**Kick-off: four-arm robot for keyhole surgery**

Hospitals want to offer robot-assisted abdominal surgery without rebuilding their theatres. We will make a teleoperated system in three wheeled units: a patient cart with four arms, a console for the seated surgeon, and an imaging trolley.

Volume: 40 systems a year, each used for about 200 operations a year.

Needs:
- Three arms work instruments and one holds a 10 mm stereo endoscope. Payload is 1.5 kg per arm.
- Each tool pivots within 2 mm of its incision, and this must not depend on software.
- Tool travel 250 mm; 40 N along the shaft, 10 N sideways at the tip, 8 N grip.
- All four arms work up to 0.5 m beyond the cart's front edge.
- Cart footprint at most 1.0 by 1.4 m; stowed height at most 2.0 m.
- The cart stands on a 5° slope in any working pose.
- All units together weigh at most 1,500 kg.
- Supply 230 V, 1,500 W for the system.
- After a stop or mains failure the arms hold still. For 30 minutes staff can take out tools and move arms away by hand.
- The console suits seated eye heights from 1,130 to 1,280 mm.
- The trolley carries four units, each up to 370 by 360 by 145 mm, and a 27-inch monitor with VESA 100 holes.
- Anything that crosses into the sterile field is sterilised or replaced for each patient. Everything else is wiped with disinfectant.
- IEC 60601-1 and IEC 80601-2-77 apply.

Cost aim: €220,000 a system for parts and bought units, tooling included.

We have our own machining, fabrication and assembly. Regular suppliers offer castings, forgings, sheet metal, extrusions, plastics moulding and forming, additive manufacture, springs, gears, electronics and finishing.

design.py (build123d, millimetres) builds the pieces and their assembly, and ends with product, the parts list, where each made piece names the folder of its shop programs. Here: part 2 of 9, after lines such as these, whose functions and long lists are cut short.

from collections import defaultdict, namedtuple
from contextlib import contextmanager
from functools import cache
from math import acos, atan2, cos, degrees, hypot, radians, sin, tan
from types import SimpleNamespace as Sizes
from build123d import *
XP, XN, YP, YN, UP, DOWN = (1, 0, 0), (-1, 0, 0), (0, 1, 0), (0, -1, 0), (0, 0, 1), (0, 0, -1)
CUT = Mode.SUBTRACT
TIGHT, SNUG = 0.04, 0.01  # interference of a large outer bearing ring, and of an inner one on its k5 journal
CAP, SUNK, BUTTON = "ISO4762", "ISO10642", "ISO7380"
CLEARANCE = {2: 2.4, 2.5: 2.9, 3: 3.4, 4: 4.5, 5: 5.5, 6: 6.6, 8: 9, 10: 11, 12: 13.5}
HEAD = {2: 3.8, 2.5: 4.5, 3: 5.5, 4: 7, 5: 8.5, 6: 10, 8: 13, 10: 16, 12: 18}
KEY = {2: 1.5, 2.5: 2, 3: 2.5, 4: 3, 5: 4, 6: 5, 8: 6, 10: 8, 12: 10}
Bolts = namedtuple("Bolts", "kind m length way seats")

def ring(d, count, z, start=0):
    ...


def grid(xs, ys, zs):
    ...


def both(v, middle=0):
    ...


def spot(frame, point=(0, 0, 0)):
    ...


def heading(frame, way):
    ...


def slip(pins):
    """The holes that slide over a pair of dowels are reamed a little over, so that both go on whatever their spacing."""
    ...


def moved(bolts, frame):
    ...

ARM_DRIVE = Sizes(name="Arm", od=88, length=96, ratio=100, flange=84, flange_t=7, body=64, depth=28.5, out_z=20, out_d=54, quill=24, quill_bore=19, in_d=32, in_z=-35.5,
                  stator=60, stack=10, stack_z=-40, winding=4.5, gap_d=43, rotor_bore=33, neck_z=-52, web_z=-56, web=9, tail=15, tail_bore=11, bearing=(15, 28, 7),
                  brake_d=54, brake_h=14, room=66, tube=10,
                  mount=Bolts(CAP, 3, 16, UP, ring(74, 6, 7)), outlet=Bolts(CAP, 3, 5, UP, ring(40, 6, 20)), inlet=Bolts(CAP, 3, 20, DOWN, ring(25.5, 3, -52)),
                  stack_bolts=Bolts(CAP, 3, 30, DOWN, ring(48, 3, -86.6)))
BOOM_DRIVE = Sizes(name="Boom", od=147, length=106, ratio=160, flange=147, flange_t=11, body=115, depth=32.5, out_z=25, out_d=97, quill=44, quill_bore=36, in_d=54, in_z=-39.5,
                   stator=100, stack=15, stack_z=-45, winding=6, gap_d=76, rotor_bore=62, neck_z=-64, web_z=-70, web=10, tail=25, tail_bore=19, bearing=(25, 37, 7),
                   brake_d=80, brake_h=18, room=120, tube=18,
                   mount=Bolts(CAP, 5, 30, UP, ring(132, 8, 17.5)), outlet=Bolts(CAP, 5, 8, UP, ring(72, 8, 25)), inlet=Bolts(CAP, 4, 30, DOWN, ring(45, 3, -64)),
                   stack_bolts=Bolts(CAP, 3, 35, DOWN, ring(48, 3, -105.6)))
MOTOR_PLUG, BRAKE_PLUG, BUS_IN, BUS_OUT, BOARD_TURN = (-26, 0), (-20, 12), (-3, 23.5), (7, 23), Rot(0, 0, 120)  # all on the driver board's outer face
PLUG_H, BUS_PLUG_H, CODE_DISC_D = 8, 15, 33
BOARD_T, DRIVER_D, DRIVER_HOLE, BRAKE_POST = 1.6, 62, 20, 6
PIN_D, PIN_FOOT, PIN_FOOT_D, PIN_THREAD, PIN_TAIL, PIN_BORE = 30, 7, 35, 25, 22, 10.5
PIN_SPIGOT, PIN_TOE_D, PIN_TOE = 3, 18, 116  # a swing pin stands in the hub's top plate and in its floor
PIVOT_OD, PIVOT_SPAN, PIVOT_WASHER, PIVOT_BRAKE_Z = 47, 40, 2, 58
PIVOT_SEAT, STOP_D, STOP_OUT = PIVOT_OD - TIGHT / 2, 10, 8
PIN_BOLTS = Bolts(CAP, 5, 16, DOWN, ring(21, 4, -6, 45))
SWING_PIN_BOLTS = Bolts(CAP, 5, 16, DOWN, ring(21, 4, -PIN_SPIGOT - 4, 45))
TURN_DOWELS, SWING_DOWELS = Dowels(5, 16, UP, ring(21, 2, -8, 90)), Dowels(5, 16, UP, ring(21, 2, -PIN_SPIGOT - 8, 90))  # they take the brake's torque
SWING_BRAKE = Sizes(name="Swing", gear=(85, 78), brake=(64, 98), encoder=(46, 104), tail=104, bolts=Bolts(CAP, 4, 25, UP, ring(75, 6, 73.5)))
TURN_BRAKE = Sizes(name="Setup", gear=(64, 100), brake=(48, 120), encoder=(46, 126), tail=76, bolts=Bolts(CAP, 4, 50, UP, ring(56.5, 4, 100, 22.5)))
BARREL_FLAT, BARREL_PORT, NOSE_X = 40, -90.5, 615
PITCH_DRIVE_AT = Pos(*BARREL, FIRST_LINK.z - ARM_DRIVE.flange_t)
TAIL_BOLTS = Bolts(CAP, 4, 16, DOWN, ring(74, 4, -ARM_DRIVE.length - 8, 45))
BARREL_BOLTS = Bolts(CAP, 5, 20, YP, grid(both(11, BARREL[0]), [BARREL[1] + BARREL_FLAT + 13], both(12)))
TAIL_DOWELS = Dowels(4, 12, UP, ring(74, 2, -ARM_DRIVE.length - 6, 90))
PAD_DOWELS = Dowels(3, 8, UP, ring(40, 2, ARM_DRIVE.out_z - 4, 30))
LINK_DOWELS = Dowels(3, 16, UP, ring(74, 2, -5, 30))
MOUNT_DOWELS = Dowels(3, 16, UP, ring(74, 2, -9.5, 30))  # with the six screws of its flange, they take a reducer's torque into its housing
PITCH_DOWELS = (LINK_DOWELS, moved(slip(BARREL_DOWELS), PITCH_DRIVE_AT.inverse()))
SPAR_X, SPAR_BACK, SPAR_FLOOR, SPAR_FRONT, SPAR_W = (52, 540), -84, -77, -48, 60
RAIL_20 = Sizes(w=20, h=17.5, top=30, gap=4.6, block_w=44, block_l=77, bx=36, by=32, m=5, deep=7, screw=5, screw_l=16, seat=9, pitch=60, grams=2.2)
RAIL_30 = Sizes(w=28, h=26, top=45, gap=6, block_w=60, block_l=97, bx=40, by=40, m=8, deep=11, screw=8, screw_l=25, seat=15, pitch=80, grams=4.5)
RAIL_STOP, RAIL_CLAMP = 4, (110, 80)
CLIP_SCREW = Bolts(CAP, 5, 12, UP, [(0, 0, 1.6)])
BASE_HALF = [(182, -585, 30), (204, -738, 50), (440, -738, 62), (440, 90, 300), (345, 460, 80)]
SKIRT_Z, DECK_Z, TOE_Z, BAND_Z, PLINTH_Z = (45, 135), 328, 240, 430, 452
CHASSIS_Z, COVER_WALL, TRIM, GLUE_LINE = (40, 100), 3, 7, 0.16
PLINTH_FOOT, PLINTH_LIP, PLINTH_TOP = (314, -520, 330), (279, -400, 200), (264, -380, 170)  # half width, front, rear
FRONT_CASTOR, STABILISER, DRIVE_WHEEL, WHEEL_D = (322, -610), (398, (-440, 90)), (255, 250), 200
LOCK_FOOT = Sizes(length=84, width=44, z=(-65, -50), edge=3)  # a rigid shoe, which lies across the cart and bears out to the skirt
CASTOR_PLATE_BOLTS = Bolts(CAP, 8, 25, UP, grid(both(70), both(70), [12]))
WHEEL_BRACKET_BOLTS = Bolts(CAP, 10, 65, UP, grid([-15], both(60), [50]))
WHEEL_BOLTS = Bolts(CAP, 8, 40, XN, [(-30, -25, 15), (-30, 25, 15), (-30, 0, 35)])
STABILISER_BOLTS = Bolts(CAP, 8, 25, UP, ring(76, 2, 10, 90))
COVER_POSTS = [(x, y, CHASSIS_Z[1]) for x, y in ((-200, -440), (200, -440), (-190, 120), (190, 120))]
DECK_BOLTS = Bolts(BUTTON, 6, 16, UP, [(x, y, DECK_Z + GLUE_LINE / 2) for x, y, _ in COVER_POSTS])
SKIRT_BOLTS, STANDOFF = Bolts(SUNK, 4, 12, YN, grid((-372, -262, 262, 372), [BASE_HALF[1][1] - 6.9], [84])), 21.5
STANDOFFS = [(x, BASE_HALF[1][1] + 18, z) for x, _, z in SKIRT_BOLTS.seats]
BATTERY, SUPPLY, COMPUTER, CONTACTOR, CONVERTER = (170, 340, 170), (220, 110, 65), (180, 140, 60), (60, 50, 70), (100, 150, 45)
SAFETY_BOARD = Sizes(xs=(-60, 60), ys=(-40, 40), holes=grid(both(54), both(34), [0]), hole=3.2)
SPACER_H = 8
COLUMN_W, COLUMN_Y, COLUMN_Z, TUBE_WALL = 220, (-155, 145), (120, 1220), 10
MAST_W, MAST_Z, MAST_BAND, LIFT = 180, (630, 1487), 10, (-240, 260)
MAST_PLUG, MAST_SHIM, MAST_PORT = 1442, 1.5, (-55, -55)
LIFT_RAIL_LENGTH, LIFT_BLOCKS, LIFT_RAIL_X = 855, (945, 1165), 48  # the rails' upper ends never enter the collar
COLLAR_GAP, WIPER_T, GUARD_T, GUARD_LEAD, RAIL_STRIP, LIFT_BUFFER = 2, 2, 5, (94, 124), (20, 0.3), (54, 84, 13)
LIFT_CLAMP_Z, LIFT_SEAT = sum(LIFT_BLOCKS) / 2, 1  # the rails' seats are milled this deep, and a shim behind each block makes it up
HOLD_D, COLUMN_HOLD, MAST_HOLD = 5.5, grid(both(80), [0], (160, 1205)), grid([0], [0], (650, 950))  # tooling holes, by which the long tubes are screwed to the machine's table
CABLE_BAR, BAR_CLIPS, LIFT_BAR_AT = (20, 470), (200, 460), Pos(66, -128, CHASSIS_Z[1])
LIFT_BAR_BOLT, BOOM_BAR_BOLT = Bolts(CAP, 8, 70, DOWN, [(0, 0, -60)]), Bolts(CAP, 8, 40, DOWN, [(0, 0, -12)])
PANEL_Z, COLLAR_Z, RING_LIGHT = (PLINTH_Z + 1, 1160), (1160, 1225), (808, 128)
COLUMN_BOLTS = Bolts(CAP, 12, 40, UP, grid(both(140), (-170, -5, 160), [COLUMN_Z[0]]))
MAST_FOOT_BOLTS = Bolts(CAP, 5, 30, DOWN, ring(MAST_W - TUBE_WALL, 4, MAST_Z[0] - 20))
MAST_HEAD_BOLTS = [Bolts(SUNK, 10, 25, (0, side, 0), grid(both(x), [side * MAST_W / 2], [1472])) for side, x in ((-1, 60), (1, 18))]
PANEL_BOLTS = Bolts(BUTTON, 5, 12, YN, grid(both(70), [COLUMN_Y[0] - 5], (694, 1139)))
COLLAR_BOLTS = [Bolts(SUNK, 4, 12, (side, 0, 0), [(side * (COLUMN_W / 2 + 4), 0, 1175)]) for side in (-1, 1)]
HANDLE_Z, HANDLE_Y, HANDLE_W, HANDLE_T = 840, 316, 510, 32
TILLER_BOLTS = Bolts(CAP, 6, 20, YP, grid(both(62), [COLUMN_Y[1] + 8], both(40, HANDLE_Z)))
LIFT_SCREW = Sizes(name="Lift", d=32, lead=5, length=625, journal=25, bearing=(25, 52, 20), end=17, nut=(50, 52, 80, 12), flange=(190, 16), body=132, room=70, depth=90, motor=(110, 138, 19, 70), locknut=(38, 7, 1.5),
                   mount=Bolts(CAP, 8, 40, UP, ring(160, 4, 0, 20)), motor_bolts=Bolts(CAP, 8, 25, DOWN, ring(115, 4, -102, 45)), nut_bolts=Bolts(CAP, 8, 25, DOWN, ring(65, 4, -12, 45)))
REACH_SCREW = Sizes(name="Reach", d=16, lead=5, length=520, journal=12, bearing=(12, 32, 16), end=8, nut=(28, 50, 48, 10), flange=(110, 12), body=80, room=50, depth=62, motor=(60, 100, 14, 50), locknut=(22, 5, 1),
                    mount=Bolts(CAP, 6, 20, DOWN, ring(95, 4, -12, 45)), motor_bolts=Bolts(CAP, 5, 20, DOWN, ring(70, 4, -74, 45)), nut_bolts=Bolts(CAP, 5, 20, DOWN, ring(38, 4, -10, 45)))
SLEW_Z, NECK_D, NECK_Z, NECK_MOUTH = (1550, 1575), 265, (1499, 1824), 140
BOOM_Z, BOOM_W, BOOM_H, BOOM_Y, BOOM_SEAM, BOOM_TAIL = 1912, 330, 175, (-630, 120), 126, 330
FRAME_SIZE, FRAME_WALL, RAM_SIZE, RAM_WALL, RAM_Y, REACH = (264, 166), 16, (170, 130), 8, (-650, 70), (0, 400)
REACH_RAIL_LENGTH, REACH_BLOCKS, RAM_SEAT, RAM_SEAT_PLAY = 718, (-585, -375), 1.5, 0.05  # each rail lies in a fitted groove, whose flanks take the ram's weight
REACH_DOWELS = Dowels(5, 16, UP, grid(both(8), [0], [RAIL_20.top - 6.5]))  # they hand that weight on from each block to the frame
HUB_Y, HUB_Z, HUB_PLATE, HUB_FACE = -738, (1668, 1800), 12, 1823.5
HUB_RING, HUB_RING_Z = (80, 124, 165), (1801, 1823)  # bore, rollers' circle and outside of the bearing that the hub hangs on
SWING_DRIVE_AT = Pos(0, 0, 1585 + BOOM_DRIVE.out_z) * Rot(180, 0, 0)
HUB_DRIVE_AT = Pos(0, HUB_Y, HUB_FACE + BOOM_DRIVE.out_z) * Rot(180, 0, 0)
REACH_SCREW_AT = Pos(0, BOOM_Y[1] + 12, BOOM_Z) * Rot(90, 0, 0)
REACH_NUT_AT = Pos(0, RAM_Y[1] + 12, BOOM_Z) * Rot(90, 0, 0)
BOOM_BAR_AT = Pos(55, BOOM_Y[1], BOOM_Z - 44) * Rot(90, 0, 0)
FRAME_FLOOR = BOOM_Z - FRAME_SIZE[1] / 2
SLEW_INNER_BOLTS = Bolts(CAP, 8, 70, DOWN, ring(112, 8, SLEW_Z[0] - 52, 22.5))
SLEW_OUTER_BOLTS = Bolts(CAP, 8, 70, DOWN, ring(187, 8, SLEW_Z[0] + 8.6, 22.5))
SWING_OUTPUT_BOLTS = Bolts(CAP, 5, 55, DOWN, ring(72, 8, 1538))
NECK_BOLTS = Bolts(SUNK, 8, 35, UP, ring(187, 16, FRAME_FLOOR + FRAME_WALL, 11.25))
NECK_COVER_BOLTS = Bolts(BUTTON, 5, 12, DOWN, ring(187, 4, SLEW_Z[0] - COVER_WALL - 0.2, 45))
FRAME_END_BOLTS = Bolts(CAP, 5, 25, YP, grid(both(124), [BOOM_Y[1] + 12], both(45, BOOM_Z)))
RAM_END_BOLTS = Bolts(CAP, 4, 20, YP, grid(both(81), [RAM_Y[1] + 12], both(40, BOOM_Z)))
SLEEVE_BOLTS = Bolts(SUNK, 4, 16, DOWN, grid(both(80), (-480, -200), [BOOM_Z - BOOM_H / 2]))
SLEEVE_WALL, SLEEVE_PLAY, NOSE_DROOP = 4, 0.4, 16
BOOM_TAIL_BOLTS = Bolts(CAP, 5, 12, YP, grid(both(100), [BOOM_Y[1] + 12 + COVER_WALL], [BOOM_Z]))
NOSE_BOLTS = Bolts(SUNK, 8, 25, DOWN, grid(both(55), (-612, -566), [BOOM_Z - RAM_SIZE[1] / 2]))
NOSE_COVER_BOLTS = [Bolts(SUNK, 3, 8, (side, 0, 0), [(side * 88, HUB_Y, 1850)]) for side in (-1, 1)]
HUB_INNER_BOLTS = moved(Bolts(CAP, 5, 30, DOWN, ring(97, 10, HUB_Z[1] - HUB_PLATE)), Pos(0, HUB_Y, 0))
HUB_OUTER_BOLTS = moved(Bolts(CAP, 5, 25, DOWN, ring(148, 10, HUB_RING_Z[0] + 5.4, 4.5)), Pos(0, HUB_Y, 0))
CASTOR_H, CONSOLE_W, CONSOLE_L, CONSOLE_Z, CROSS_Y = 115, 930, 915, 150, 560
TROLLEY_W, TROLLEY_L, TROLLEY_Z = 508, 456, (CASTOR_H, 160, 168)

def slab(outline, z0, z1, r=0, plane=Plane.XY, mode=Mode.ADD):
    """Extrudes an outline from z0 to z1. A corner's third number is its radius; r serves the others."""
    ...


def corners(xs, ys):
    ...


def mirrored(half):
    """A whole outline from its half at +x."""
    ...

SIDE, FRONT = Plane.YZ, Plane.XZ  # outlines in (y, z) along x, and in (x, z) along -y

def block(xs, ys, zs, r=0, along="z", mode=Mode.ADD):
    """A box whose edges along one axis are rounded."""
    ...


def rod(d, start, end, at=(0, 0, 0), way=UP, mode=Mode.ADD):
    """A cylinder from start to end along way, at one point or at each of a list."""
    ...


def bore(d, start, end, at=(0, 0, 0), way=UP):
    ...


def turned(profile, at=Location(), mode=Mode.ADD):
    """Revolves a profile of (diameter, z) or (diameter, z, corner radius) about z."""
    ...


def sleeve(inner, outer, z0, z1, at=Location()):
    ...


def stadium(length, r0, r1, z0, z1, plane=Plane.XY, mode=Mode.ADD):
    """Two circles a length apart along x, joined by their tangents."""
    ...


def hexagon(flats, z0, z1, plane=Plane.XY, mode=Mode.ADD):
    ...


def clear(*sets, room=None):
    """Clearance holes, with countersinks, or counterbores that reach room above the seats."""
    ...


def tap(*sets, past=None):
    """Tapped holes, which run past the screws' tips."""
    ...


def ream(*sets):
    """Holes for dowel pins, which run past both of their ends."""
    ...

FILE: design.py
def ream_with_slot(pins, round_holes=1):
    """A reamed hole and a slot that points at it, so that two pins go in whatever their spacing, and still take the torque. Beside a pilot, both are slots."""
    first, second = pins.seats
    if round_holes:
        ream(pins._replace(seats=[first]))
    for seat in pins.seats[round_holes:]:
        along = Plane(origin=seat, x_dir=Vector(second) - Vector(first), z_dir=pins.way)
        stadium(0.6, *[pins.d / 2 + SNUG] * 2, -1.2, pins.length + 1.2, along.shift_origin(along.from_local_coords((-0.3, 0))), CUT)


def beyond(bolts, grip):
    """The threaded ends of screws that first pass through grip."""
    return bolts._replace(length=bolts.length - grip, seats=[tuple(Vector(p) - Vector(bolts.way) * grip) for p in bolts.seats])


def insert_holes(ends):
    """Holes for the heat-set inserts that take the ends of screws."""
    bore(ends.m + 1, -ends.length - 3, 0, ends.seats, ends.way)


def screw_wells(bolts, d, depth, wall):
    """Tapered wells that sink screws into a moulding, with a wall round them."""
    r, deep = d / 2 + wall, depth + wall
    add([Solid.make_cone(r, r + deep / 60, deep, Plane(origin=Vector(p) - Vector(bolts.way) * wall, z_dir=bolts.way)) for p in bolts.seats], mode=CUT)


def rim(part, axis=Axis.Z, end=-1):
    """The outer edges of a part's first or last flat face along an axis."""
    return part.faces().filter_by(axis).sort_by(axis)[end].outer_wire().edges()


def outline_face(outline, z=0, r=0, plane=Plane.XY):
    with BuildSketch(plane.offset(z)) as sketch:
        Polygon(*[p[:2] for p in outline], align=None)
        for x, y, radius in [(*p, r)[:3] for p in outline]:
            if radius:
                fillet(sketch.vertices().sort_by_distance((x, y, 0))[0], radius)
    return sketch.sketch.faces()[0]


ALONG_X = Rot(0, 90, 0)  # lays z along x


# ================================================================ Standard parts
@cache
def make_screw(kind, m, length):
    top = {CAP: m, SUNK: 0, BUTTON: 0.55 * m}[kind]
    wide = {3: 5.7, 4: 7.6, 5: 9.5, 6: 10.5, 8: 14, 10: 17.5}.get(m)
    head = {CAP: [(m, 0), (HEAD[m], 0), (HEAD[m], top)], SUNK: [(m, -0.62 * m), (2.24 * m, 0)], BUTTON: [(m, 0), (wide, 0), (wide, 0.1 * m), (0.9 * m, top)]}[kind]
    with BuildPart() as screw:
        turned([(0, -length), (m, -length), *head, (0, top)])
        hexagon(KEY[m] * (1 if kind == CAP else 0.8), top - 0.45 * m, top, mode=CUT)
    return screw.part


def make_dowel_pin(d, length):
    with BuildPart() as pin:
        rod(d + SNUG, 0, length)
        chamfer(pin.edges().filter_by(GeomType.CIRCLE), d / 10)
    return pin.part


def make_set_screw(m, length):
    with BuildPart() as screw:
        rod(m, -length, 0)
        hexagon(m / 2, -0.4 * length, 0, mode=CUT)
    return screw.part


def clip_eye(d):
    """Where a P-clip holds its cable, which runs along y; the origin lies under its screw."""
    return -d / 2 - 8.5, 0, d / 2 + 2.3


def make_p_clip(d):
    eye = clip_eye(d)
    with BuildPart() as clip:
        block((eye[0], 6), both(6), (0, 1.6))
        rod(d + 4.4, -6, 6, eye, YP)
        bore(d, -6, 6, eye, YP)
        bore(5.3, 0, 1.6)
    return clip.part


def make_ring(inner, outer, z0, z1):
    with BuildPart() as part:
        sleeve(inner, outer, z0, z1)
    return part.part


def make_inner_ring(d, od, width):
    return make_ring(d, d + (od - d) * 0.32, 0, width)


def make_outer_ring(d, od, width):
    return make_ring(d + (od - d) * 0.32 + 0.1, od, 0, width)


def rail_bolts(size, length):
    count = int((length - 30) // size.pitch)
    return Bolts(CAP, size.screw, size.screw_l, UP, [(length / 2 + (k - count / 2) * size.pitch, 0, size.seat) for k in range(count + 1)])


def block_bolts(size, through, kind=CAP):
    """The four screws of a rail block, through a wall."""
    return Bolts(kind, size.m, through + size.deep - 1, UP, grid(both(size.bx / 2), both(size.by / 2), [size.top + through]))


def make_rail(size, length, wiped=False, buffers=2):
    with BuildPart() as rail:
        block((0, length), both(size.w / 2), (0, size.h))
        for side in (-1, 1):  # ball tracks
            block((0, length), both(0.1 * size.w, side * size.w / 2), (0.5 * size.h, 0.75 * size.h), mode=CUT)
        for x in (0, length - RAIL_STOP)[:1 if wiped else buffers]:  # end buffers
            block((x, x + RAIL_STOP), both(size.w / 2), (size.h, (size.h + size.top) / 2))
        if wiped:  # a strip lies flush over the screws
            block((RAIL_STOP, length), both(RAIL_STRIP[0] / 2), (size.h - RAIL_STRIP[1], size.h), mode=CUT)
        clear(rail_bolts(size, length), room=size.h)
    return rail.part


def make_rail_block(size, *dowels):
    with BuildPart() as carriage:
        block(both(size.block_l / 2), both(size.block_w / 2), (size.gap, size.top))
        block(both(size.block_l), both(size.w / 2 + 0.03), (0, size.h + 0.03), mode=CUT)
        for side in (-1, 1):
            block(both(size.block_l / 2), both(0.1 * size.w - 0.03, side * size.w / 2), (0.5 * size.h + 0.03, 0.75 * size.h - 0.03))
        tap(block_bolts(size, 0), past=1)
        ream(*dowels)
    return carriage.part


def make_block_shim(size, t, *dowels):
    with BuildPart() as shim:  # peeled to the gap that each block has to its tube's wall
        block(both(size.bx / 2 + 10), both(size.block_w / 2), (size.top, size.top + t))
        clear(block_bolts(size, t))
        for pins in dowels:
            bore(CLEARANCE[pins.d], 0, pins.length, pins.seats)
    return shim.part


def make_rail_clamp(size):
    with BuildPart() as clamp:  # springs wedge its two jaws against the rail's flanks, and a coil in each side draws them back
        block(both(RAIL_CLAMP[0] / 2), both(RAIL_CLAMP[1] / 2), (size.gap, size.top), 5)
        block(both(RAIL_CLAMP[0]), both(size.w / 2 + 2), (0, size.h + 1), mode=CUT)
        for side in (-1, 1):
            block(both(20), both(1, side * (size.w / 2 + 1)), (size.gap, 0.5 * size.h))
        tap(block_bolts(size, 0), past=1)
    return clamp.part


# ================================================================ Joint drives
def brake_z(drive):
    return drive.web_z - drive.web


def board_z(drive):
    return brake_z(drive) - drive.brake_h - BRAKE_POST


def lead_hole(drive):
    return -(drive.stator / 2 - 0.5), 0, 0


def make_drive_housing(drive, dowels=(TAIL_DOWELS, MOUNT_DOWELS)):
    seat, back, (_, bearing_od, bearing_w) = drive.stack_z - drive.stack, brake_z(drive), drive.bearing
    with BuildPart() as housing:
        turned([(drive.body + 1, 0), (drive.od - 1, 0), (drive.od, -0.5), (drive.od, 0.5 - drive.length), (drive.od - 1, -drive.length), (drive.room, -drive.length), (drive.room, back),
                (bearing_od + 0.8, back), (bearing_od - SNUG, back + 0.41), (bearing_od - SNUG, back + bearing_w), (bearing_od - 3, back + bearing_w), (bearing_od - 3, drive.web_z),
                (drive.stator - 2.5, drive.web_z), (drive.stator - 2.5, seat), (drive.stator + 0.05, seat), (drive.stator + 0.05, -drive.depth - 3),
                (drive.body, -drive.depth - 1), (drive.body, -0.5)])
        tap(drive.mount, past=4)
        bore(3, back, drive.web_z, ring(48, 3, 0))
        bore(5, back, drive.web_z + drive.winding + 1.5, spot(BOARD_TURN, lead_hole(drive)))
        if drive is ARM_DRIVE:
            tap(TAIL_BOLTS)
            ream(*dowels)
    return housing.part


def make_pitch_housing():
    across = -PITCH_DRIVE_AT.position.Z
    with BuildPart() as housing:
        add(make_drive_housing(ARM_DRIVE, PITCH_DOWELS))
        block(both(30), (BARREL_FLAT, 50), (-ARM_DRIVE.length, across + 26), mode=CUT)
        tap(moved(BARREL_BOLTS, PITCH_DRIVE_AT.inverse()))
        bore(7, 30, 45, (0, 0, BARREL_PORT), YP)
    return housing.part


def make_reducer_housing(drive):
    with BuildPart() as case:
        turned([(drive.quill + 0.1, -drive.depth), (drive.body - 0.03, -drive.depth), (drive.body - 0.03, 0), (drive.flange, 0), (drive.flange, drive.flange_t), (drive.body - 0.03, drive.flange_t),
                (drive.body - 0.03, drive.out_z - 1), (drive.out_d + 0.1, drive.out_z - 1), (drive.out_d + 0.1, 2), (drive.quill + 0.1, 2)])
        clear(drive.mount)
        if drive is ARM_DRIVE:
            ream_with_slot(LINK_DOWELS, 0)
    return case.part


def make_reducer_output(drive):
    with BuildPart() as disc:
        turned([(drive.quill + 1, 2.1), (drive.out_d, 2.1), (drive.out_d, drive.out_z), (drive.tube + 0.05, drive.out_z), (drive.tube + 0.05, drive.out_z - 6), (drive.quill + 1, drive.out_z - 6)])
        tap(drive.outlet, past=1)
        if drive is ARM_DRIVE:
            ream_with_slot(PAD_DOWELS)
    return disc.part


def make_wave_generator(drive):
    with BuildPart() as shaft:
        turned([(drive.quill_bore, drive.in_z), (drive.in_d - 0.03, drive.in_z), (drive.in_d - 0.03, -drive.depth - 0.1), (drive.quill, -drive.depth - 0.1), (drive.quill, drive.out_z - 7), (drive.quill_bore, drive.out_z - 7)])
        tap(drive.inlet, past=0.8)
    return shaft.part


def make_stator(drive):
    top, low, coil = drive.stack_z, drive.stack_z - drive.stack, drive.stator - 4.5
    with BuildPart() as stator:
        sleeve(drive.gap_d, drive.stator, low, top)
        turned([(drive.gap_d + 1, low - drive.winding, 2), (coil, low - drive.winding, 2), (coil, top + drive.winding, 2), (drive.gap_d + 1, top + drive.winding, 2)])
    return stator.part


def make_rotor(drive):
    return make_ring(drive.rotor_bore, drive.gap_d - 1.2, drive.stack_z - drive.stack, drive.stack_z)


def make_rotor_shaft(drive):
    end, seat, collar, tail = board_z(drive) + 1, drive.rotor_bore - 0.03, drive.rotor_bore + 3, drive.tail - 0.04
    with BuildPart() as shaft:
        turned([(drive.tail_bore, drive.in_z), (drive.in_d, drive.in_z), (drive.in_d, drive.in_z + 2), (collar, drive.in_z + 2), (collar, drive.stack_z), (seat, drive.stack_z), (seat, drive.neck_z + 0.5),
                (seat - 1, drive.neck_z), (drive.tail + SNUG, drive.neck_z), (drive.tail + SNUG, brake_z(drive)), (tail, brake_z(drive) - 0.5), (tail, end + 0.5), (tail - 1, end), (drive.tail_bore, end)])
        bore(CLEARANCE[drive.inlet.m], 0, drive.neck_z - drive.in_z, drive.inlet.seats, DOWN)
        block((drive.tail / 2 - 0.8, drive.tail), both(drive.tail), (end, brake_z(drive) - 1), mode=CUT)  # flat for the brake's hub
    return shaft.part


def make_brake(drive):
    with BuildPart() as brake:
        sleeve(drive.tail + 9.1, drive.brake_d, brake_z(drive) - drive.brake_h, brake_z(drive))
        rod(5.8, board_z(drive), board_z(drive) + BRAKE_POST, ring(48, 3, 0))
        clear(drive.stack_bolts)
    return brake.part


def make_brake_hub(drive):
    zs = (brake_z(drive) - drive.brake_h, brake_z(drive) - 1.5)
    with BuildPart() as hub:
        sleeve(drive.tail, drive.tail + 9, *zs)
        block((drive.tail / 2 - 0.78, drive.tail / 2 + 1), both(5), zs)
    return hub.part


def make_rotor_encoder(drive):
    # It has half as many poles as the motor, and its sensor lies just by one of its edges
    return make_ring(drive.tail, drive.tail + 11, board_z(drive) + 1, board_z(drive) + 5)


def make_output_encoder(drive):
    # Read by light from the board's outer face, so that the rotor's ring is the only magnet near the board
    return make_ring(drive.tube + 0.05, CODE_DISC_D, board_z(drive) - 7.5, board_z(drive) - 4.5)


def make_cable_tube(drive):
    return make_ring(drive.tube - 2, drive.tube, board_z(drive) - 8, drive.out_z - 0.5)


def make_driver_board():
    with BuildPart() as board:
        sleeve(DRIVER_HOLE, DRIVER_D, 0, BOARD_T)
        bore(3.2, 0, BOARD_T, ring(48, 3, 0))
    return board.part


# ================================================================ Setup pivots
def make_pivot_pin(swing):
    top, thread, tail, foot, toe = PIN_FOOT + PIVOT_SPAN, PIN_FOOT + PIVOT_SPAN + PIVOT_WASHER, PIN_TAIL - 0.04, PIN_FOOT_D - 0.03, PIN_TOE_D - 0.03
    end = (SWING_BRAKE if swing else TURN_BRAKE).tail
    ends = [(toe, end), (toe, PIN_TOE - 1), (toe - 2, PIN_TOE), (0, PIN_TOE), (0, -PIN_SPIGOT), (foot - 1, -PIN_SPIGOT), (foot, 0.5 - PIN_SPIGOT)] if swing else [(PIN_BORE, end), (PIN_BORE, 0), (foot, 0)]
    with BuildPart() as pin:  # M25 x 1.5 above the journal takes a KM5 locknut
        turned([(foot, PIN_FOOT), (PIN_D + SNUG, PIN_FOOT), (PIN_D + SNUG, top - 1.5), (PIN_D - 1, top - 1), (PIN_THREAD - 2.4, top - 1), (PIN_THREAD - 2.4, thread), (PIN_THREAD, thread), (PIN_THREAD, thread + 7),
                (PIN_THREAD - 2, thread + 8), (tail, thread + 8), (tail, end - 0.5), (tail - 1, end), *ends])
        block((PIN_TAIL / 2 - 1.5, PIN_TAIL), both(PIN_TAIL), (PIVOT_BRAKE_Z, end), mode=CUT)
        tap(SWING_PIN_BOLTS if swing else PIN_BOLTS)
        ream(slip(SWING_DOWELS if swing else TURN_DOWELS))
    return pin.part


def make_locknut(d, od, height):
    with BuildPart() as nut:
        turned([(d, 0), (0.6 * d + 0.4 * od - 1, 0), (od, 1.5), (od, height), (d, height)])
        with PolarLocations(od / 2, 4):
            Box(4, 5, 3 * height, mode=CUT)
    return nut.part


def make_setup_brake(unit):
    with BuildPart() as brake:  # it holds at any angle, and slips under a hard push; its spigot holds the bearings' outer rings
        sleeve(44, PIVOT_OD - 0.1, PIN_FOOT + PIVOT_SPAN, PIVOT_BRAKE_Z)
        for d, top in (unit.gear, unit.brake, unit.encoder):
            sleeve(PIN_BORE + 2.1, d, PIVOT_BRAKE_Z, top)
        bore(32.1, PIVOT_BRAKE_Z, unit.tail + 2.1)
        clear(unit.bolts, room=unit.gear[1] - unit.bolts.seats[0][2])
    return brake.part


def make_setup_brake_hub(unit):
    zs = (PIVOT_BRAKE_Z + 1, unit.tail)
    with BuildPart() as hub:
        sleeve(PIN_TAIL, 32, *zs)
        block((PIN_TAIL / 2 - 1.48, PIN_TAIL / 2 + 1), both(6), zs)
        if unit is TURN_BRAKE:  # a tube takes the pin's angle to the encoder, and the arm's harness through gear and brake
            z, top = unit.tail, unit.encoder[1]
            turned([(PIN_TAIL, z), (32, z), (32, z + 2), (PIN_BORE + 2, z + 2), (PIN_BORE + 2, top), (PIN_BORE, top), (PIN_BORE, z + 0.5), (PIN_TAIL, z + 0.5)])
    return hub.part


def make_dowel(d, length):
    with BuildPart() as pin:
        rod(d, 0, length)
    return pin.part


def pivot_seat(frame, middle, stop, brake):
    """Cuts the bearings' seat, the brake's threads and the stop pin's curved slot."""
    turned([(0, 0), (42, 0), (42, PIN_FOOT), (PIVOT_SEAT, PIN_FOOT), (PIVOT_SEAT, PIVOT_BRAKE_Z - 0.4), (PIVOT_OD + 0.8, PIVOT_BRAKE_Z), (0, PIVOT_BRAKE_Z)], frame, CUT)
    tap(moved(brake.bolts, frame))
    half = stop.swing - degrees(0.5 / stop.r)
    with BuildSketch(Plane(frame)) as slot:
        with BuildLine(mode=Mode.PRIVATE) as arc:
            CenterArc((0, 0), stop.r, middle - half, 2 * half)
        SlotArc(arc.edge(), STOP_D + 1)
    extrude(slot.sketch, amount=9, dir=heading(frame, UP), mode=CUT)


# ================================================================ Patient cart: base
def inset(outline, by):
    """An anticlockwise outline with its corner radii, moved inward; by may list a distance for each side."""
    out, sides = [], by if isinstance(by, list) else [by] * len(outline)
    for k, (before, (x, y, r), after) in enumerate(zip([outline[-1], *outline], outline, [*outline[1:], outline[0]])):
        a, b = Vector(x - before[0], y - before[1]).normalized(), Vector(after[0] - x, after[1] - y).normalized()
        turn, mean = a.cross(b).Z, (sides[k - 1] + sides[k]) / 2
        shift = (b * sides[k - 1] - a * sides[k]) / turn
        out.append((x + shift.X, y + shift.Y, r - mean if turn > 0 else r + mean))
    return out


BASE_OUTLINE = mirrored(BASE_HALF)


def tub(low, high, z0, z1, edge, wall=0):
    """The solid of a formed cover between two outlines, or with wall its forming tool."""
    level = lambda z: [tuple(a + (b - a) * (z - z0) / (z1 - z0) for a, b in zip(p, q)) for p, q in zip(low, high)]
    with BuildPart() as solid:
        feet, heads = ([Vector(*p[:2]) for p in outline] for outline in (low, high))
        walls = [wall * hypot(1, (b - a).normalized().cross(head - a).Z / (z1 - z0)) for a, b, head in zip(feet, [*feet[1:], feet[0]], heads)]
        loft([outline_face(inset(level(z), walls), z) for z in (z0 - TRIM * bool(wall), z1 - wall)], ruled=True)
        fillet(rim(solid), edge - 0.7 * wall)
    return solid.part


def rounded(half, front, rear, r):
    return [(*p, r) for p in corners(both(half), (front, rear))]


@cache
def base_solid(wall):
    half, front, top = BASE_HALF[2][0], BASE_HALF[2][1], DECK_Z - wall
    with BuildPart() as solid:
        loft([outline_face(inset(BASE_OUTLINE, wall), SKIRT_Z[1] - TRIM * bool(wall)), outline_face(inset(BASE_OUTLINE, wall + 7), DECK_Z + 5)], ruled=True)
        slab([(front - 20, 0), (500, 0), (500, top), (-575, top, 120), (front - 20, TOE_Z - 10 - wall * 1.13)], -500, 500, plane=SIDE, mode=Mode.INTERSECT)
        fillet([e for e in solid.edges() if e.bounding_box().min.Z > SKIRT_Z[1] + 20 and (e.geom_type != GeomType.LINE or abs(e.tangent_at().X) < 0.99 or e.center().Y > 400 or e.center().Y < front + 20)
                and not (e.length > half and e.center().Y < -400 and abs(e.tangent_at().X) > 0.99)], 18 - wall)
    return solid.part


def skirt_solid(wall):
    return tub(inset(BASE_OUTLINE, -8), inset(BASE_OUTLINE, -5), SKIRT_Z[0], SKIRT_Z[1] - GLUE_LINE, 8, wall)


def band_solid(wall):
    return tub(rounded(*PLINTH_FOOT, 130), rounded(*PLINTH_LIP, 100), DECK_Z + GLUE_LINE, BAND_Z, 6, wall)


def plinth_solid(wall):
    return tub(inset(rounded(*PLINTH_LIP, 100), 3), rounded(*PLINTH_TOP, 86), BAND_Z + GLUE_LINE, PLINTH_Z, 14, wall)


def column_window(z0, z1):
    block(both(COLUMN_W / 2 + 2), (COLUMN_Y[0] - 2, COLUMN_Y[1] + 2), (z0, z1), 20, mode=CUT)


def make_base_cover(solid):
    with BuildPart() as cover:
        add(solid(0))
        add(solid(COVER_WALL), mode=CUT)
        if solid is skirt_solid:
            slab(inset(BASE_OUTLINE, 8), 100, 140, mode=CUT)
            clear(SKIRT_BOLTS)
        else:
            column_window(300, 460)
        if solid is base_solid:
            clear(DECK_BOLTS)
            vents(BASE_HALF[-1][1], DECK_Z - 35, range(-200, 201, 20))
    return cover.part


def unit_bolts(size):
    return Bolts(CAP, 5, 12, UP, grid([0], both(size[1] / 2 + 8), [3]))


def board_bolts(size):
    return Bolts(CAP, 3, 16, UP, [(x, y, BOARD_T) for x, y, _ in size.holes])


EARTH_SCREW = Bolts(CAP, 5, 12, UP, [(0, 0, 1)])
CART_EARTH_AT, CONSOLE_EARTH_AT, TROLLEY_EARTH_AT = Pos(170, -260, CHASSIS_Z[1]), Pos(-200, 693, CONSOLE_Z), Pos(135, 188, TROLLEY_Z[2])
COLUMN_GROMMET, TOWER_GROMMET, SPAR_GROMMET = (22, 25, TUBE_WALL), (16, 22, 5), (4.5, 6.5, SPAR_FLOOR - SPAR_BACK)  # bore, hole and wall
STICKS_AT = grid(both(22), [COLUMN_Y[1] + 130], [HANDLE_Z + 50])  # one drives the cart, the other its boom


def make_earth_lug():
    with BuildPart() as lug:
        stadium(12, 5, 3, 0, 1)
        rod(5.6, 1, 10, (12, 0, 0))
        bore(5.3, 0, 1)
    return lug.part


def make_grommet(inner, hole, wall):
    tight, rim_d = hole + 0.1 * (hole - inner), hole + 0.75 * (hole - inner)
    with BuildPart() as grommet:
        turned([(inner, -wall), (hole - 0.4, -wall), (tight, 1 - wall), (tight, 0), (rim_d, 0), (rim_d, 1.5), (inner, 1.5)])
    return grommet.part


def vents(y, z, xs):
    """Warm air leaves by holes too small for a finger; it comes in under the cover."""
    bore(9.5, -40, 10, grid(xs, [y], [z]), YP)


def make_unit(size):
    """A boxed electrical unit on a flange, with cooling slots and a row of terminals."""
    w, l, h = size
    with BuildPart() as unit:
        block(both(w / 2), both(l / 2 + 16), (0, 3), 4)
        block(both(w / 2), both(l / 2), (3, h), 4)
        block(both(w / 4), (l / 2 - 16, l / 2 - 4), (h, h + 10))
        with Locations((0, -l / 8, h)), GridLocations(w / 8, 0, 6, 1):
            Box(w / 24, l / 2, 2, mode=CUT)
        clear(unit_bolts(size))
    return unit.part


CART_UNITS = [("Battery", BATTERY, Pos(-310, -150, CHASSIS_Z[1])), ("Battery", BATTERY, Pos(310, -150, CHASSIS_Z[1])), ("Power supply", SUPPLY, Pos(0, -300, CHASSIS_Z[1])),
              ("Computer", COMPUTER, Pos(0, -470, CHASSIS_Z[1])), ("Contactor", CONTACTOR, Pos(130, 370, CHASSIS_Z[1])), ("Converter", CONVERTER, Pos(-140, 340, CHASSIS_Z[1]))]
CART_BOARD_AT = Pos(0, 330, CHASSIS_Z[1] + SPACER_H)
CASTORS_AT = [Pos(side * FRONT_CASTOR[0], FRONT_CASTOR[1], CHASSIS_Z[1]) for side in (-1, 1)]
STABILISERS_AT = [Pos(x, y, CHASSIS_Z[1]) for x in both(STABILISER[0]) for y in STABILISER[1]]
WHEELS_AT = [Pos(side * DRIVE_WHEEL[0], DRIVE_WHEEL[1], WHEEL_D / 2) * Rot(0, 0, 90 - 90 * side) for side in (-1, 1)]


def make_chassis():
    with BuildPart() as plate:
        slab(inset(BASE_OUTLINE, 18), *CHASSIS_Z)
        for foot in STABILISERS_AT:
            x, y, _ = spot(foot)
            block(both(LOCK_FOOT.length, x * 1.1), both(LOCK_FOOT.width / 2 + 3, y), CHASSIS_Z, 24, mode=CUT)
            tap(moved(STABILISER_BOLTS, foot))
        for castor, wheel in zip(CASTORS_AT, WHEELS_AT):
            bore(140, -CHASSIS_Z[1], 0, spot(castor))
            block(sorted(spot(wheel, (x, 0, 0))[0] for x in (-1, 72)), both(108, DRIVE_WHEEL[1]), CHASSIS_Z, 10, mode=CUT)
            tap(moved(CASTOR_PLATE_BOLTS, castor), moved(WHEEL_BRACKET_BOLTS, wheel))
        tap(COLUMN_BOLTS, moved(EARTH_SCREW, CART_EARTH_AT), moved(board_bolts(SAFETY_BOARD), CART_BOARD_AT), *[moved(unit_bolts(size), at) for _, size, at in CART_UNITS])
        bore(10, -22, 0, COVER_POSTS + ring(160, 4, CHASSIS_Z[1], 20))
        bore(SKIRT_BOLTS.m, 0, 12, STANDOFFS, YP)
        clear(moved(LIFT_BAR_BOLT, LIFT_BAR_AT))
    return plate.part


def make_standoff():
    with BuildPart() as post:
        hexagon(7, 0, STANDOFF)
        rod(SKIRT_BOLTS.m, -8, 0)
        bore(SKIRT_BOLTS.m, STANDOFF - 11, STANDOFF)
    return post.part


def make_castor_plate():
    with BuildPart() as plate:
        block(both(84), both(84), (0, 12), 14)
        bore(12, 0, 12)
        clear(CASTOR_PLATE_BOLTS)
    return plate.part


def make_castor_fork(d, height):
    with BuildPart() as fork:  # M12 stem
        rod(12, 0, 12)
        rod(44, -13, 0)
        slab([(-20, -12), (-20, d / 2 - height - 14, 12), (44, d / 2 - height - 14, 12), (44, -22, 14), (20, -12)], -11, 11, plane=SIDE)
        bore(10.1, -11, 11, (0, 22, d / 2 - height), XP)
    return fork.part


def make_castor_wheels(d, height):
    with BuildPart() as wheels:
        turned([(0, -32), (d, -30, 5), (d, -12, 2), (10, -12), (10, 12), (d, 12, 2), (d, 30, 5), (0, 32)], Pos(0, 22, d / 2 - height) * ALONG_X)
    return wheels.part


def make_wheel_bracket():
    with BuildPart() as bracket:
        block((-30, 0), both(75), (0, 50))
        clear(WHEEL_BRACKET_BOLTS, WHEEL_BOLTS)
    return bracket.part


def make_hub_motor():
    with BuildPart() as motor:
        turned([(0, 0), (96, 0), (96, 13.9), (40, 13.9), (40, 60), (0, 60)], ALONG_X)
        tap(WHEEL_BOLTS, past=2)
    return motor.part


def make_drive_wheel():
    with BuildPart() as wheel:
        turned([(0, 60.1), (40.1, 60.1), (40.1, 14), (WHEEL_D, 14, 8), (WHEEL_D, 66, 8), (0, 66)], ALONG_X)
    return wheel.part


def make_stabiliser():
    with BuildPart() as case:
        turned([(30.1, 0), (94, 0), (94, 10), (58, 10), (58, 150), (0, 150), (0, 90), (30.1, 90)])
        block(both(30), both(50), (0, 150), mode=Mode.INTERSECT)
        clear(STABILISER_BOLTS)
    return case.part


def make_stabiliser_foot():
    straight, r = LOCK_FOOT.length - LOCK_FOOT.width, LOCK_FOOT.width / 2
    with BuildPart() as foot:
        stadium(straight, r, r, *LOCK_FOOT.z, Plane.XY.shift_origin((-straight / 2, 0, 0)))
        fillet(rim(foot, end=0), LOCK_FOOT.edge)
        rod(30, LOCK_FOOT.z[1], 89.9)
    return foot.part

def make_post(d, height, m, depth=20):
    with BuildPart() as post:  # M10 stud below, a tapped hole above
        turned([(0, -15), (7.6, -15), (10, -13.8), (10, -3.5), (7.6, -3.5), (7.6, 0), (d, 0), (d, height), (0, height)])
        bore(m, height - depth, height)
    return post.part


# ================================================================ Column, boom and hub
def coupling_span(unit):
    return 4 - unit.depth, -unit.bearing[2] - unit.locknut[1] - 3


def coupling_screws(unit):
    low, top = coupling_span(unit)
    return grid([-unit.motor[2] / 2 - 5], [0], (low + 8, top - 8))


def shaft_key(d, z0, z1, mode=Mode.ADD):
    """A DIN 6885 key on a shaft, or its way in the hub."""
    width, play = {8: 2, 14: 5, 17: 5, 19: 6}[d], 0.02 * (mode == CUT)
    block((0, d / 2 + 0.4 * width + 10 * play), both(width / 2 + play), (z0, z1), mode=mode)


def make_thrust_housing(unit):
    (_, od, width), (flange, thick) = unit.bearing, unit.flange
    with BuildPart() as housing:
        turned([(od + 1, 0), (flange, 0), (flange, -thick), (unit.body, -thick), (unit.body, -unit.depth), (unit.room, -unit.depth), (unit.room, -width - 6), (od - 5, -width - 6), (od - 5, -width), (od - TIGHT, -width), (od - TIGHT, -0.5)])
        clear(unit.mount._replace(length=thick))
        tap(unit.motor_bolts)
        bore(11, 0, unit.body, coupling_screws(unit), YN)  # a key reaches the coupling's two clamp screws through these
    return housing.part


def make_ball_screw(unit):
    lock = -unit.bearing[2] - unit.locknut[1] - 2
    with BuildPart() as screw:
        turned([(0, unit.length), (unit.d, unit.length), (unit.d, 0), (unit.journal + SNUG, 0), (unit.journal + SNUG, 1 - unit.bearing[2]), (unit.journal, -unit.bearing[2]), (unit.journal, lock), (unit.end, lock), (unit.end, lock - 18), (0, lock - 18)])
        shaft_key(unit.end, lock - 17, lock - 3)
    return screw.part


def make_ball_nut(unit):
    body, length, flange, thick = unit.nut
    with BuildPart() as nut:
        turned([(unit.d + 0.1, -thick), (flange, -thick), (flange, 0), (body - 0.05, 0), (body - 0.05, length - thick), (unit.d + 0.1, length - thick)])
        clear(unit.nut_bolts._replace(length=thick))
    return nut.part


def make_coupling(unit):
    (low, top), shaft = coupling_span(unit), unit.motor[2]
    with BuildPart() as coupling:
        turned([(unit.end, top), (2 * shaft + 4, top), (2 * shaft + 4, low), (shaft, low), (shaft, top - 18), (unit.end, top - 18)])
        shaft_key(unit.end, top - 18, top, CUT)
        shaft_key(shaft, low, top - 18, CUT)
        bore(6, 6, shaft + 2, coupling_screws(unit), YN)
    return coupling.part


def make_servo_motor(unit):
    side, length, shaft, pilot = unit.motor
    with BuildPart() as motor:
        block(both(side / 2), both(side / 2), (-unit.depth - length, -unit.depth), 5)
        rod(pilot - 0.05, -unit.depth, 3 - unit.depth)
        bore(shaft + 0.1, -unit.depth - 40, 3 - unit.depth)
        clear(unit.motor_bolts)
        bore(0.34 * side, 0, length, unit.motor_bolts.seats, DOWN)
    return motor.part


def make_servo_shaft(unit):
    with BuildPart() as shaft:
        rod(unit.motor[2], -unit.depth - 39.9, -unit.bearing[2] - unit.locknut[1] - 22)
        shaft_key(unit.motor[2], 5 - unit.depth, -unit.bearing[2] - unit.locknut[1] - 23)
    return shaft.part


LIFT_RAILS = [Plane(origin=(x, MAST_W / 2 - LIFT_SEAT, MAST_Z[0]), x_dir=UP, z_dir=YP).location for x in both(LIFT_RAIL_X)]
LIFT_BLOCKS_AT = [at * Pos(z - MAST_Z[0], 0, 0) for at in LIFT_RAILS for z in (*LIFT_BLOCKS, LIFT_CLAMP_Z)]
LIFT_BLOCK_BOLTS = [moved(block_bolts(RAIL_30, LIFT_SEAT + TUBE_WALL // 2, BUTTON), at) for at in LIFT_BLOCKS_AT]
REACH_RAILS = [Plane(origin=(side * (RAM_SIZE[0] / 2 - RAM_SEAT), RAM_Y[1], BOOM_Z), x_dir=YN, z_dir=(side, 0, 0)).location for side in (-1, 1)]
REACH_BLOCKS_AT = [at * Pos(RAM_Y[1] - y, 0, 0) for at in REACH_RAILS for y in REACH_BLOCKS]
REACH_BLOCK_BOLTS = [moved(block_bolts(RAIL_20, 14), at) for at in REACH_BLOCKS_AT]
REACH_BLOCK_DOWELS = [moved(REACH_DOWELS, at) for at in REACH_BLOCKS_AT]
BAR_CLIPS_AT = [Plane(origin=(-CABLE_BAR[0] / 2, 0, z), x_dir=YN, z_dir=XN).location for z in BAR_CLIPS]
MAST_CLIP_AT = Plane(origin=(MAST_PORT[0] - clip_eye(12)[0], -MAST_W / 2, MAST_Z[0] + 20), x_dir=XP, z_dir=YN).location
INLET, INLET_AT = (70, 90, 40), Plane(origin=(0, COLUMN_Y[1], 560), x_dir=XN, z_dir=YP).location


def make_column_tube():
    with BuildPart() as tube:
        block(both(COLUMN_W / 2), COLUMN_Y, COLUMN_Z, 20)
        block(both(COLUMN_W / 2 - TUBE_WALL), (COLUMN_Y[0] + TUBE_WALL, COLUMN_Y[1] - TUBE_WALL), COLUMN_Z, 10, mode=CUT)
    return tube.part


def make_column():
    with BuildPart() as column:
        add(make_column_tube())
        clear(*LIFT_BLOCK_BOLTS, room=TUBE_WALL)
        bore(HOLD_D, *COLUMN_Y, COLUMN_HOLD, YP)
        tap(PANEL_BOLTS, TILLER_BOLTS, *COLLAR_BOLTS, moved(unit_bolts(INLET), INLET_AT), past=6)
        bore(24, -TUBE_WALL, 0, grid([0], [COLUMN_Y[1]], (560, HANDLE_Z)), YP)
        bore(COLUMN_GROMMET[1], -TUBE_WALL, 0, (0, COLUMN_Y[1], 200), YP)
        bore(7, 0, TUBE_WALL, (0, COLUMN_Y[0], RING_LIGHT[0] - RING_LIGHT[1] / 2 + 4), YP)
    return column.part


def make_column_foot():
    with BuildPart() as foot:
        block(both(165), (-200, 190), (CHASSIS_Z[1], COLUMN_Z[0]), 20)
        block(both(98), (-140, 136), (CHASSIS_Z[1], COLUMN_Z[0]), 14, mode=CUT)
        bore(15, -20, 0, COLUMN_BOLTS.seats)
    return foot.part


def make_cable_bar():
    side, length = CABLE_BAR
    with BuildPart() as bar:  # it holds the standing end of a slide's cables
        block(both(side / 2), both(side / 2), (0, length))
        tap(BOOM_BAR_BOLT, *[moved(CLIP_SCREW, at) for at in BAR_CLIPS_AT])
    return bar.part


def make_mast_tube():
    with BuildPart() as tube:
        block(both(MAST_W / 2), both(MAST_W / 2), MAST_Z, 20)
        block(both(MAST_W / 2 - TUBE_WALL), both(MAST_W / 2 - TUBE_WALL), MAST_Z, 10, mode=CUT)
    return tube.part


def make_mast():
    with BuildPart() as mast:
        add(make_mast_tube())
        for x in both(LIFT_RAIL_X):
            block(both(RAIL_30.w / 2 + 1, x), (MAST_W / 2 - LIFT_SEAT, MAST_W), MAST_Z, mode=CUT)
        bore(HOLD_D, -MAST_W, MAST_W, MAST_HOLD, YP)
        tap(MAST_FOOT_BOLTS, moved(CLIP_SCREW, MAST_CLIP_AT), *[moved(rail_bolts(RAIL_30, LIFT_RAIL_LENGTH), at) for at in LIFT_RAILS])
        clear(*MAST_HEAD_BOLTS)
    return mast.part


def make_mast_foot():
    z = MAST_Z[0] - 20
    with BuildPart() as foot:
        block(both(MAST_W / 2), both(MAST_W / 2), (z, MAST_Z[0]), 20)
        bore(LIFT_SCREW.nut[0] + 0.5, z, MAST_Z[0])
        bore(26.5, z, MAST_Z[0], (*MAST_PORT, 0))
        tap(moved(LIFT_SCREW.nut_bolts, Pos(0, 0, z)), past=8)
        clear(MAST_FOOT_BOLTS)
    return foot.part


def make_mast_head():
    half, top = MAST_W / 2 - TUBE_WALL - MAST_SHIM, MAST_Z[1] + MAST_BAND
    with BuildPart() as head:  # its flange stands on the mast's end
        block(both(half), both(half), (MAST_PLUG, MAST_Z[1]), 12)
        block(both(MAST_W / 2), both(MAST_W / 2), (MAST_Z[1], top), 20)
        turned([(0, top), (134, top), (134, SLEW_Z[0]), (89.96, SLEW_Z[0]), (89.96, 1584), (88, 1585), (0, 1585)])
        bore(84, MAST_PLUG, SWING_OUTPUT_BOLTS.seats[0][2])
        bore(30, MAST_PLUG, 1585)
        clear(SLEW_INNER_BOLTS, room=60)
        clear(SWING_OUTPUT_BOLTS)
        tap(*MAST_HEAD_BOLTS)
    return head.part


def make_mast_shim():
    wall = MAST_W / 2 - TUBE_WALL
    with BuildPart() as shim:  # peeled to the tube's bore
        block(both(67), (wall - MAST_SHIM, wall), (MAST_PLUG + 21, MAST_Z[1]))
        bore(11, 0, MAST_W, [(x, 0, z) for bolts in MAST_HEAD_BOLTS for x, _, z in bolts.seats], YP)
    return shim.part


def make_slew_ring(outer):
    with BuildPart() as part:
        sleeve(*((147.6, 210) if outer else (90, 147.5)), *SLEW_Z)
        if outer:
            clear(SLEW_OUTER_BOLTS, room=9)
        tap(NECK_COVER_BOLTS if outer else SLEW_INNER_BOLTS, past=8)
    return part.part


def make_neck_foot():
    top = SWING_DRIVE_AT.position.Z - BOOM_DRIVE.flange_t
    with BuildPart() as foot:
        turned([(BOOM_DRIVE.body, top), (210, top), (210, SLEW_Z[1]), (160, SLEW_Z[1]), (160, top - 6.5), (BOOM_DRIVE.body, top - 6.5)])
        clear(SLEW_OUTER_BOLTS, moved(BOOM_DRIVE.mount, SWING_DRIVE_AT))
    return foot.part


def make_neck_tube():
    with BuildPart() as tube:
        sleeve(166, 210, SWING_DRIVE_AT.position.Z - BOOM_DRIVE.flange_t, FRAME_FLOOR)
        tap(SLEW_OUTER_BOLTS, NECK_BOLTS)
    return tube.part


def neck_solid(wall, spare=0):
    z0, z1 = NECK_Z[0], NECK_Z[1] + spare
    with BuildPart() as solid:
        turned([(0, z0 + wall), (196 - wall, z0 + wall), (NECK_D - 5 - 2 * wall, z0 + 46 + wall / 3, 40 - wall), (NECK_D + 1 - 2 * wall, z1), (0, z1)])
        for seat in NECK_COVER_BOLTS.seats:  # wells for the screws
            turned([(0, wall), (13 + 2 * wall, wall, 0.5 + wall), (15 + 2 * wall, -50), (0, -50)], Pos(*seat), CUT)
        if wall:  # the melt rounds the crooks behind the wells
            fillet(solid.edges().filter_by(GeomType.BSPLINE), 1)
    return solid.part


def make_neck_cover():
    with BuildPart() as cover:
        add(neck_solid(0))
        add(neck_solid(COVER_WALL), mode=CUT)
        bore(NECK_MOUTH, 0, COVER_WALL, (0, 0, NECK_Z[0]))
        clear(NECK_COVER_BOLTS)
    return cover.part


def boom_tube(size, wall, ys):
    block(both(size[0] / 2), ys, both(size[1] / 2, BOOM_Z), wall + 4, "y")
    block(both(size[0] / 2 - wall), ys, both(size[1] / 2 - wall, BOOM_Z), 4, "y", CUT)


def make_frame_tube():
    with BuildPart() as tube:
        boom_tube(FRAME_SIZE, FRAME_WALL, BOOM_Y)
    return tube.part


def make_boom_frame():
    with BuildPart() as frame:
        add(make_frame_tube())
        clear(NECK_BOLTS, *REACH_BLOCK_BOLTS, room=6)
        for pins in REACH_BLOCK_DOWELS:  # they are driven in from outside
            bore(pins.d, 0, pins.length + FRAME_WALL, pins.seats, pins.way)
        bore(20, 100, 160, NECK_BOLTS.seats)  # the driver reaches the neck's screws through these
        bore(20, 0, 30, NOSE_BOLTS.seats, DOWN)
        bore(24, FRAME_FLOOR, FRAME_FLOOR + FRAME_WALL)
        tap(FRAME_END_BOLTS)
        tap(SLEEVE_BOLTS, past=6)
    return frame.part


def make_boom_end_plate():
    with BuildPart() as plate:
        slab(inset(BOOM_SECTION, SLEEVE_WALL + SLEEVE_PLAY + 0.2), -BOOM_Y[1] - 12, -BOOM_Y[1], plane=FRONT)
        block(both(12), (BOOM_Y[1], BOOM_Y[1] + 12), (BOOM_Z - 100, BOOM_Z + 12), 11.9, "y", CUT)
        clear(FRAME_END_BOLTS, moved(BOOM_BAR_BOLT, BOOM_BAR_AT))
        tap(moved(REACH_SCREW.mount, REACH_SCREW_AT), BOOM_TAIL_BOLTS, past=6)
    return plate.part


def make_ram_tube():
    with BuildPart() as tube:
        boom_tube(RAM_SIZE, RAM_WALL, RAM_Y)
    return tube.part


def make_ram():
    with BuildPart() as ram:
        add(make_ram_tube())
        block(both(14), (-60, RAM_Y[1] + 20), (BOOM_Z - 70, BOOM_Z - 50), 10, mode=CUT)  # way of the harness
        for x in both(RAM_SIZE[0] / 2):  # the rails' milled seats
            block(both(RAM_SEAT, x), RAM_Y, both((RAIL_20.w + RAM_SEAT_PLAY) / 2, BOOM_Z), mode=CUT)
        tap(RAM_END_BOLTS, *[moved(rail_bolts(RAIL_20, REACH_RAIL_LENGTH), at) for at in REACH_RAILS])
        clear(NOSE_BOLTS)
    return ram.part


def make_ram_end_plate():
    with BuildPart() as plate:
        block(both(RAM_SIZE[0] / 2 + 2), (RAM_Y[1], RAM_Y[1] + 12), both(RAM_SIZE[1] / 2, BOOM_Z), 12, "y")
        way = [(-14, -80), (70, -80), (70, -16), (28, -16), (28, -30), (-14, -30)]  # of the harness and its bar
        slab([(x, BOOM_Z + z) for x, z in way], -RAM_Y[1] - 12, -RAM_Y[1], 6, FRONT, CUT)
        bore(REACH_SCREW.nut[0] + 0.5, 0, 12, (0, RAM_Y[1], BOOM_Z), YP)
        clear(RAM_END_BOLTS)
        tap(moved(REACH_SCREW.nut_bolts, REACH_NUT_AT))
    return plate.part


def make_ram_nose():
    floor, seat, at, ring_top = BOOM_Z - RAM_SIZE[1] / 2 + RAM_WALL, HUB_DRIVE_AT.position.Z - BOOM_DRIVE.flange_t, (0, HUB_Y, 0), HUB_RING_Z[1]
    with BuildPart() as nose:
        slab(mirrored([(85, HUB_Y - 85, 62), (85, HUB_Y + 85, 62)]), ring_top - 3, floor)
        slab(mirrored([(85, HUB_Y - 85, 62), (85, RAM_Y[0] - 30, 20), (72, RAM_Y[0] - 10, 20), (72, -550, 10)]), floor, floor + 22)
        bore(BOOM_DRIVE.flange + 1, seat, floor + 22, at)
        bore(BOOM_DRIVE.body, ring_top, seat, at)
        bore(HUB_RING[2] + 0.15, ring_top - 3, ring_top, at)
        bore(HUB_RING[1] + 18, ring_top, ring_top + 1, at)
        clear(moved(BOOM_DRIVE.mount, HUB_DRIVE_AT), room=8)
        tap(NOSE_BOLTS, past=6)
        tap(*NOSE_COVER_BOLTS, HUB_OUTER_BOLTS)
    return nose.part


def make_hub_ring(outer):
    inside, rollers, outside = HUB_RING
    with BuildPart() as part:
        sleeve(*((rollers + 0.1, outside) if outer else (inside, rollers)), *HUB_RING_Z, Pos(0, HUB_Y, 0))
        clear(HUB_OUTER_BOLTS, room=6) if outer else tap(HUB_INNER_BOLTS, past=6)
    return part.part


def make_ram_nose_cover():
    top, half, rear = BOOM_Z + RAM_SIZE[1] / 2, 88, RAM_Y[0] - 0.3
    roof = lambda wall: [(HUB_Y - half - 1, HUB_Z[1]), (HUB_Y - half - 1, top - NOSE_DROOP - wall), (HUB_Y - 10, top - wall, 200), (RAM_Y[0], top - wall), (RAM_Y[0], HUB_Z[1])]
    with BuildPart(mode=Mode.PRIVATE) as room:
        slab(mirrored([(85.2, HUB_Y - 85.2, 61.5), (85.2, RAM_Y[0])]), HUB_Z[1], top)
        slab(roof(2.5), -100, 100, plane=SIDE, mode=Mode.INTERSECT)
    with BuildPart() as cover:  # its roof falls toward the front, and its shoulders hide the ends of the ram's rails
        slab(mirrored([(half, HUB_Y - half, 64), (half, rear)]), HUB_Z[1] + 4, top)
        slab(mirrored([(half - 1, rear - 40), (half + 21, rear - 6, 4), (half + 21, rear)]), BOOM_Z - RAM_SIZE[1] / 2, top)
        slab(roof(0), -120, 120, plane=SIDE, mode=Mode.INTERSECT)
        add(room.part, mode=CUT)
        clear(*NOSE_COVER_BOLTS)
    return cover.part


BOOM_SECTION = [(x, BOOM_Z + z, r) for x, z, r in mirrored([(BOOM_W / 2 - 10, -BOOM_H / 2, 30), (BOOM_W / 2 + 2, -15, 260), (BOOM_W / 2 - 14, BOOM_H / 2, 30)])]


def make_boom_profile():
    with BuildPart() as profile:
        slab(BOOM_SECTION, -BOOM_SEAM, -BOOM_Y[0] + 8, plane=FRONT)
        slab(inset(BOOM_SECTION, SLEEVE_WALL), -BOOM_SEAM, -BOOM_Y[0] + 8, plane=FRONT, mode=CUT)
        block(both(90), (BOOM_Y[0] - 8, BOOM_SEAM), (FRAME_FLOOR - 2, FRAME_FLOOR))  # the frame lies on this land
    return profile.part


def make_boom_sleeve():
    with BuildPart() as cover:
        add(make_boom_profile())
        block(both(106), (-106, BOOM_TAIL), (FRAME_FLOOR - 20, FRAME_FLOOR), 100, mode=CUT)
        bore(20, 0, 30, NOSE_BOLTS.seats, DOWN)
        clear(SLEEVE_BOLTS)
    return cover.part


def tail_solid(wall):
    with BuildPart() as solid:
        loft([outline_face(inset(BOOM_SECTION, wall + grow), -y, plane=FRONT) for grow, y in ((0, BOOM_SEAM + 0.4), (8, BOOM_TAIL - wall))], ruled=True)
        fillet(rim(solid, Axis.Y), 8 - wall)
        screw_wells(BOOM_TAIL_BOLTS, 20, BOOM_TAIL - BOOM_SEAM, wall)
    return solid.part


def make_boom_tail():
    with BuildPart() as cover:
        add(tail_solid(0))
        add(tail_solid(COVER_WALL), mode=CUT)
        clear(BOOM_TAIL_BOLTS)
        with Locations((0, BOOM_TAIL, BOOM_Z)), GridLocations(16, 0, 8, 1):
            Box(5, 12, 70, mode=CUT)
    return cover.part


def make_boom_face():
    y = BOOM_Y[0]
    with BuildPart() as face:
        slab(inset(BOOM_SECTION, SLEEVE_WALL + SLEEVE_PLAY), -y, 8 - y, plane=FRONT)
        block(both(RAM_SIZE[0] / 2 + 1.5), (y - 8, y), both(RAM_SIZE[1] / 2 + 1.5, BOOM_Z), 12, "y", CUT)
        block(both(RAM_SIZE[0] / 2 - RAM_SEAT + RAIL_20.h + 1), (y - 8, y), both(RAIL_20.w / 2 + 1, BOOM_Z), 1, "y", CUT)
        block(both(91), (y - 8, y), (FRAME_FLOOR - 2, FRAME_FLOOR + 0.05), mode=CUT)
    return face.part


COLLAR_OUTLINE = rounded(COLUMN_W / 2 + 4, COLUMN_Y[0] - 5, COLUMN_Y[1] + 4, 24)
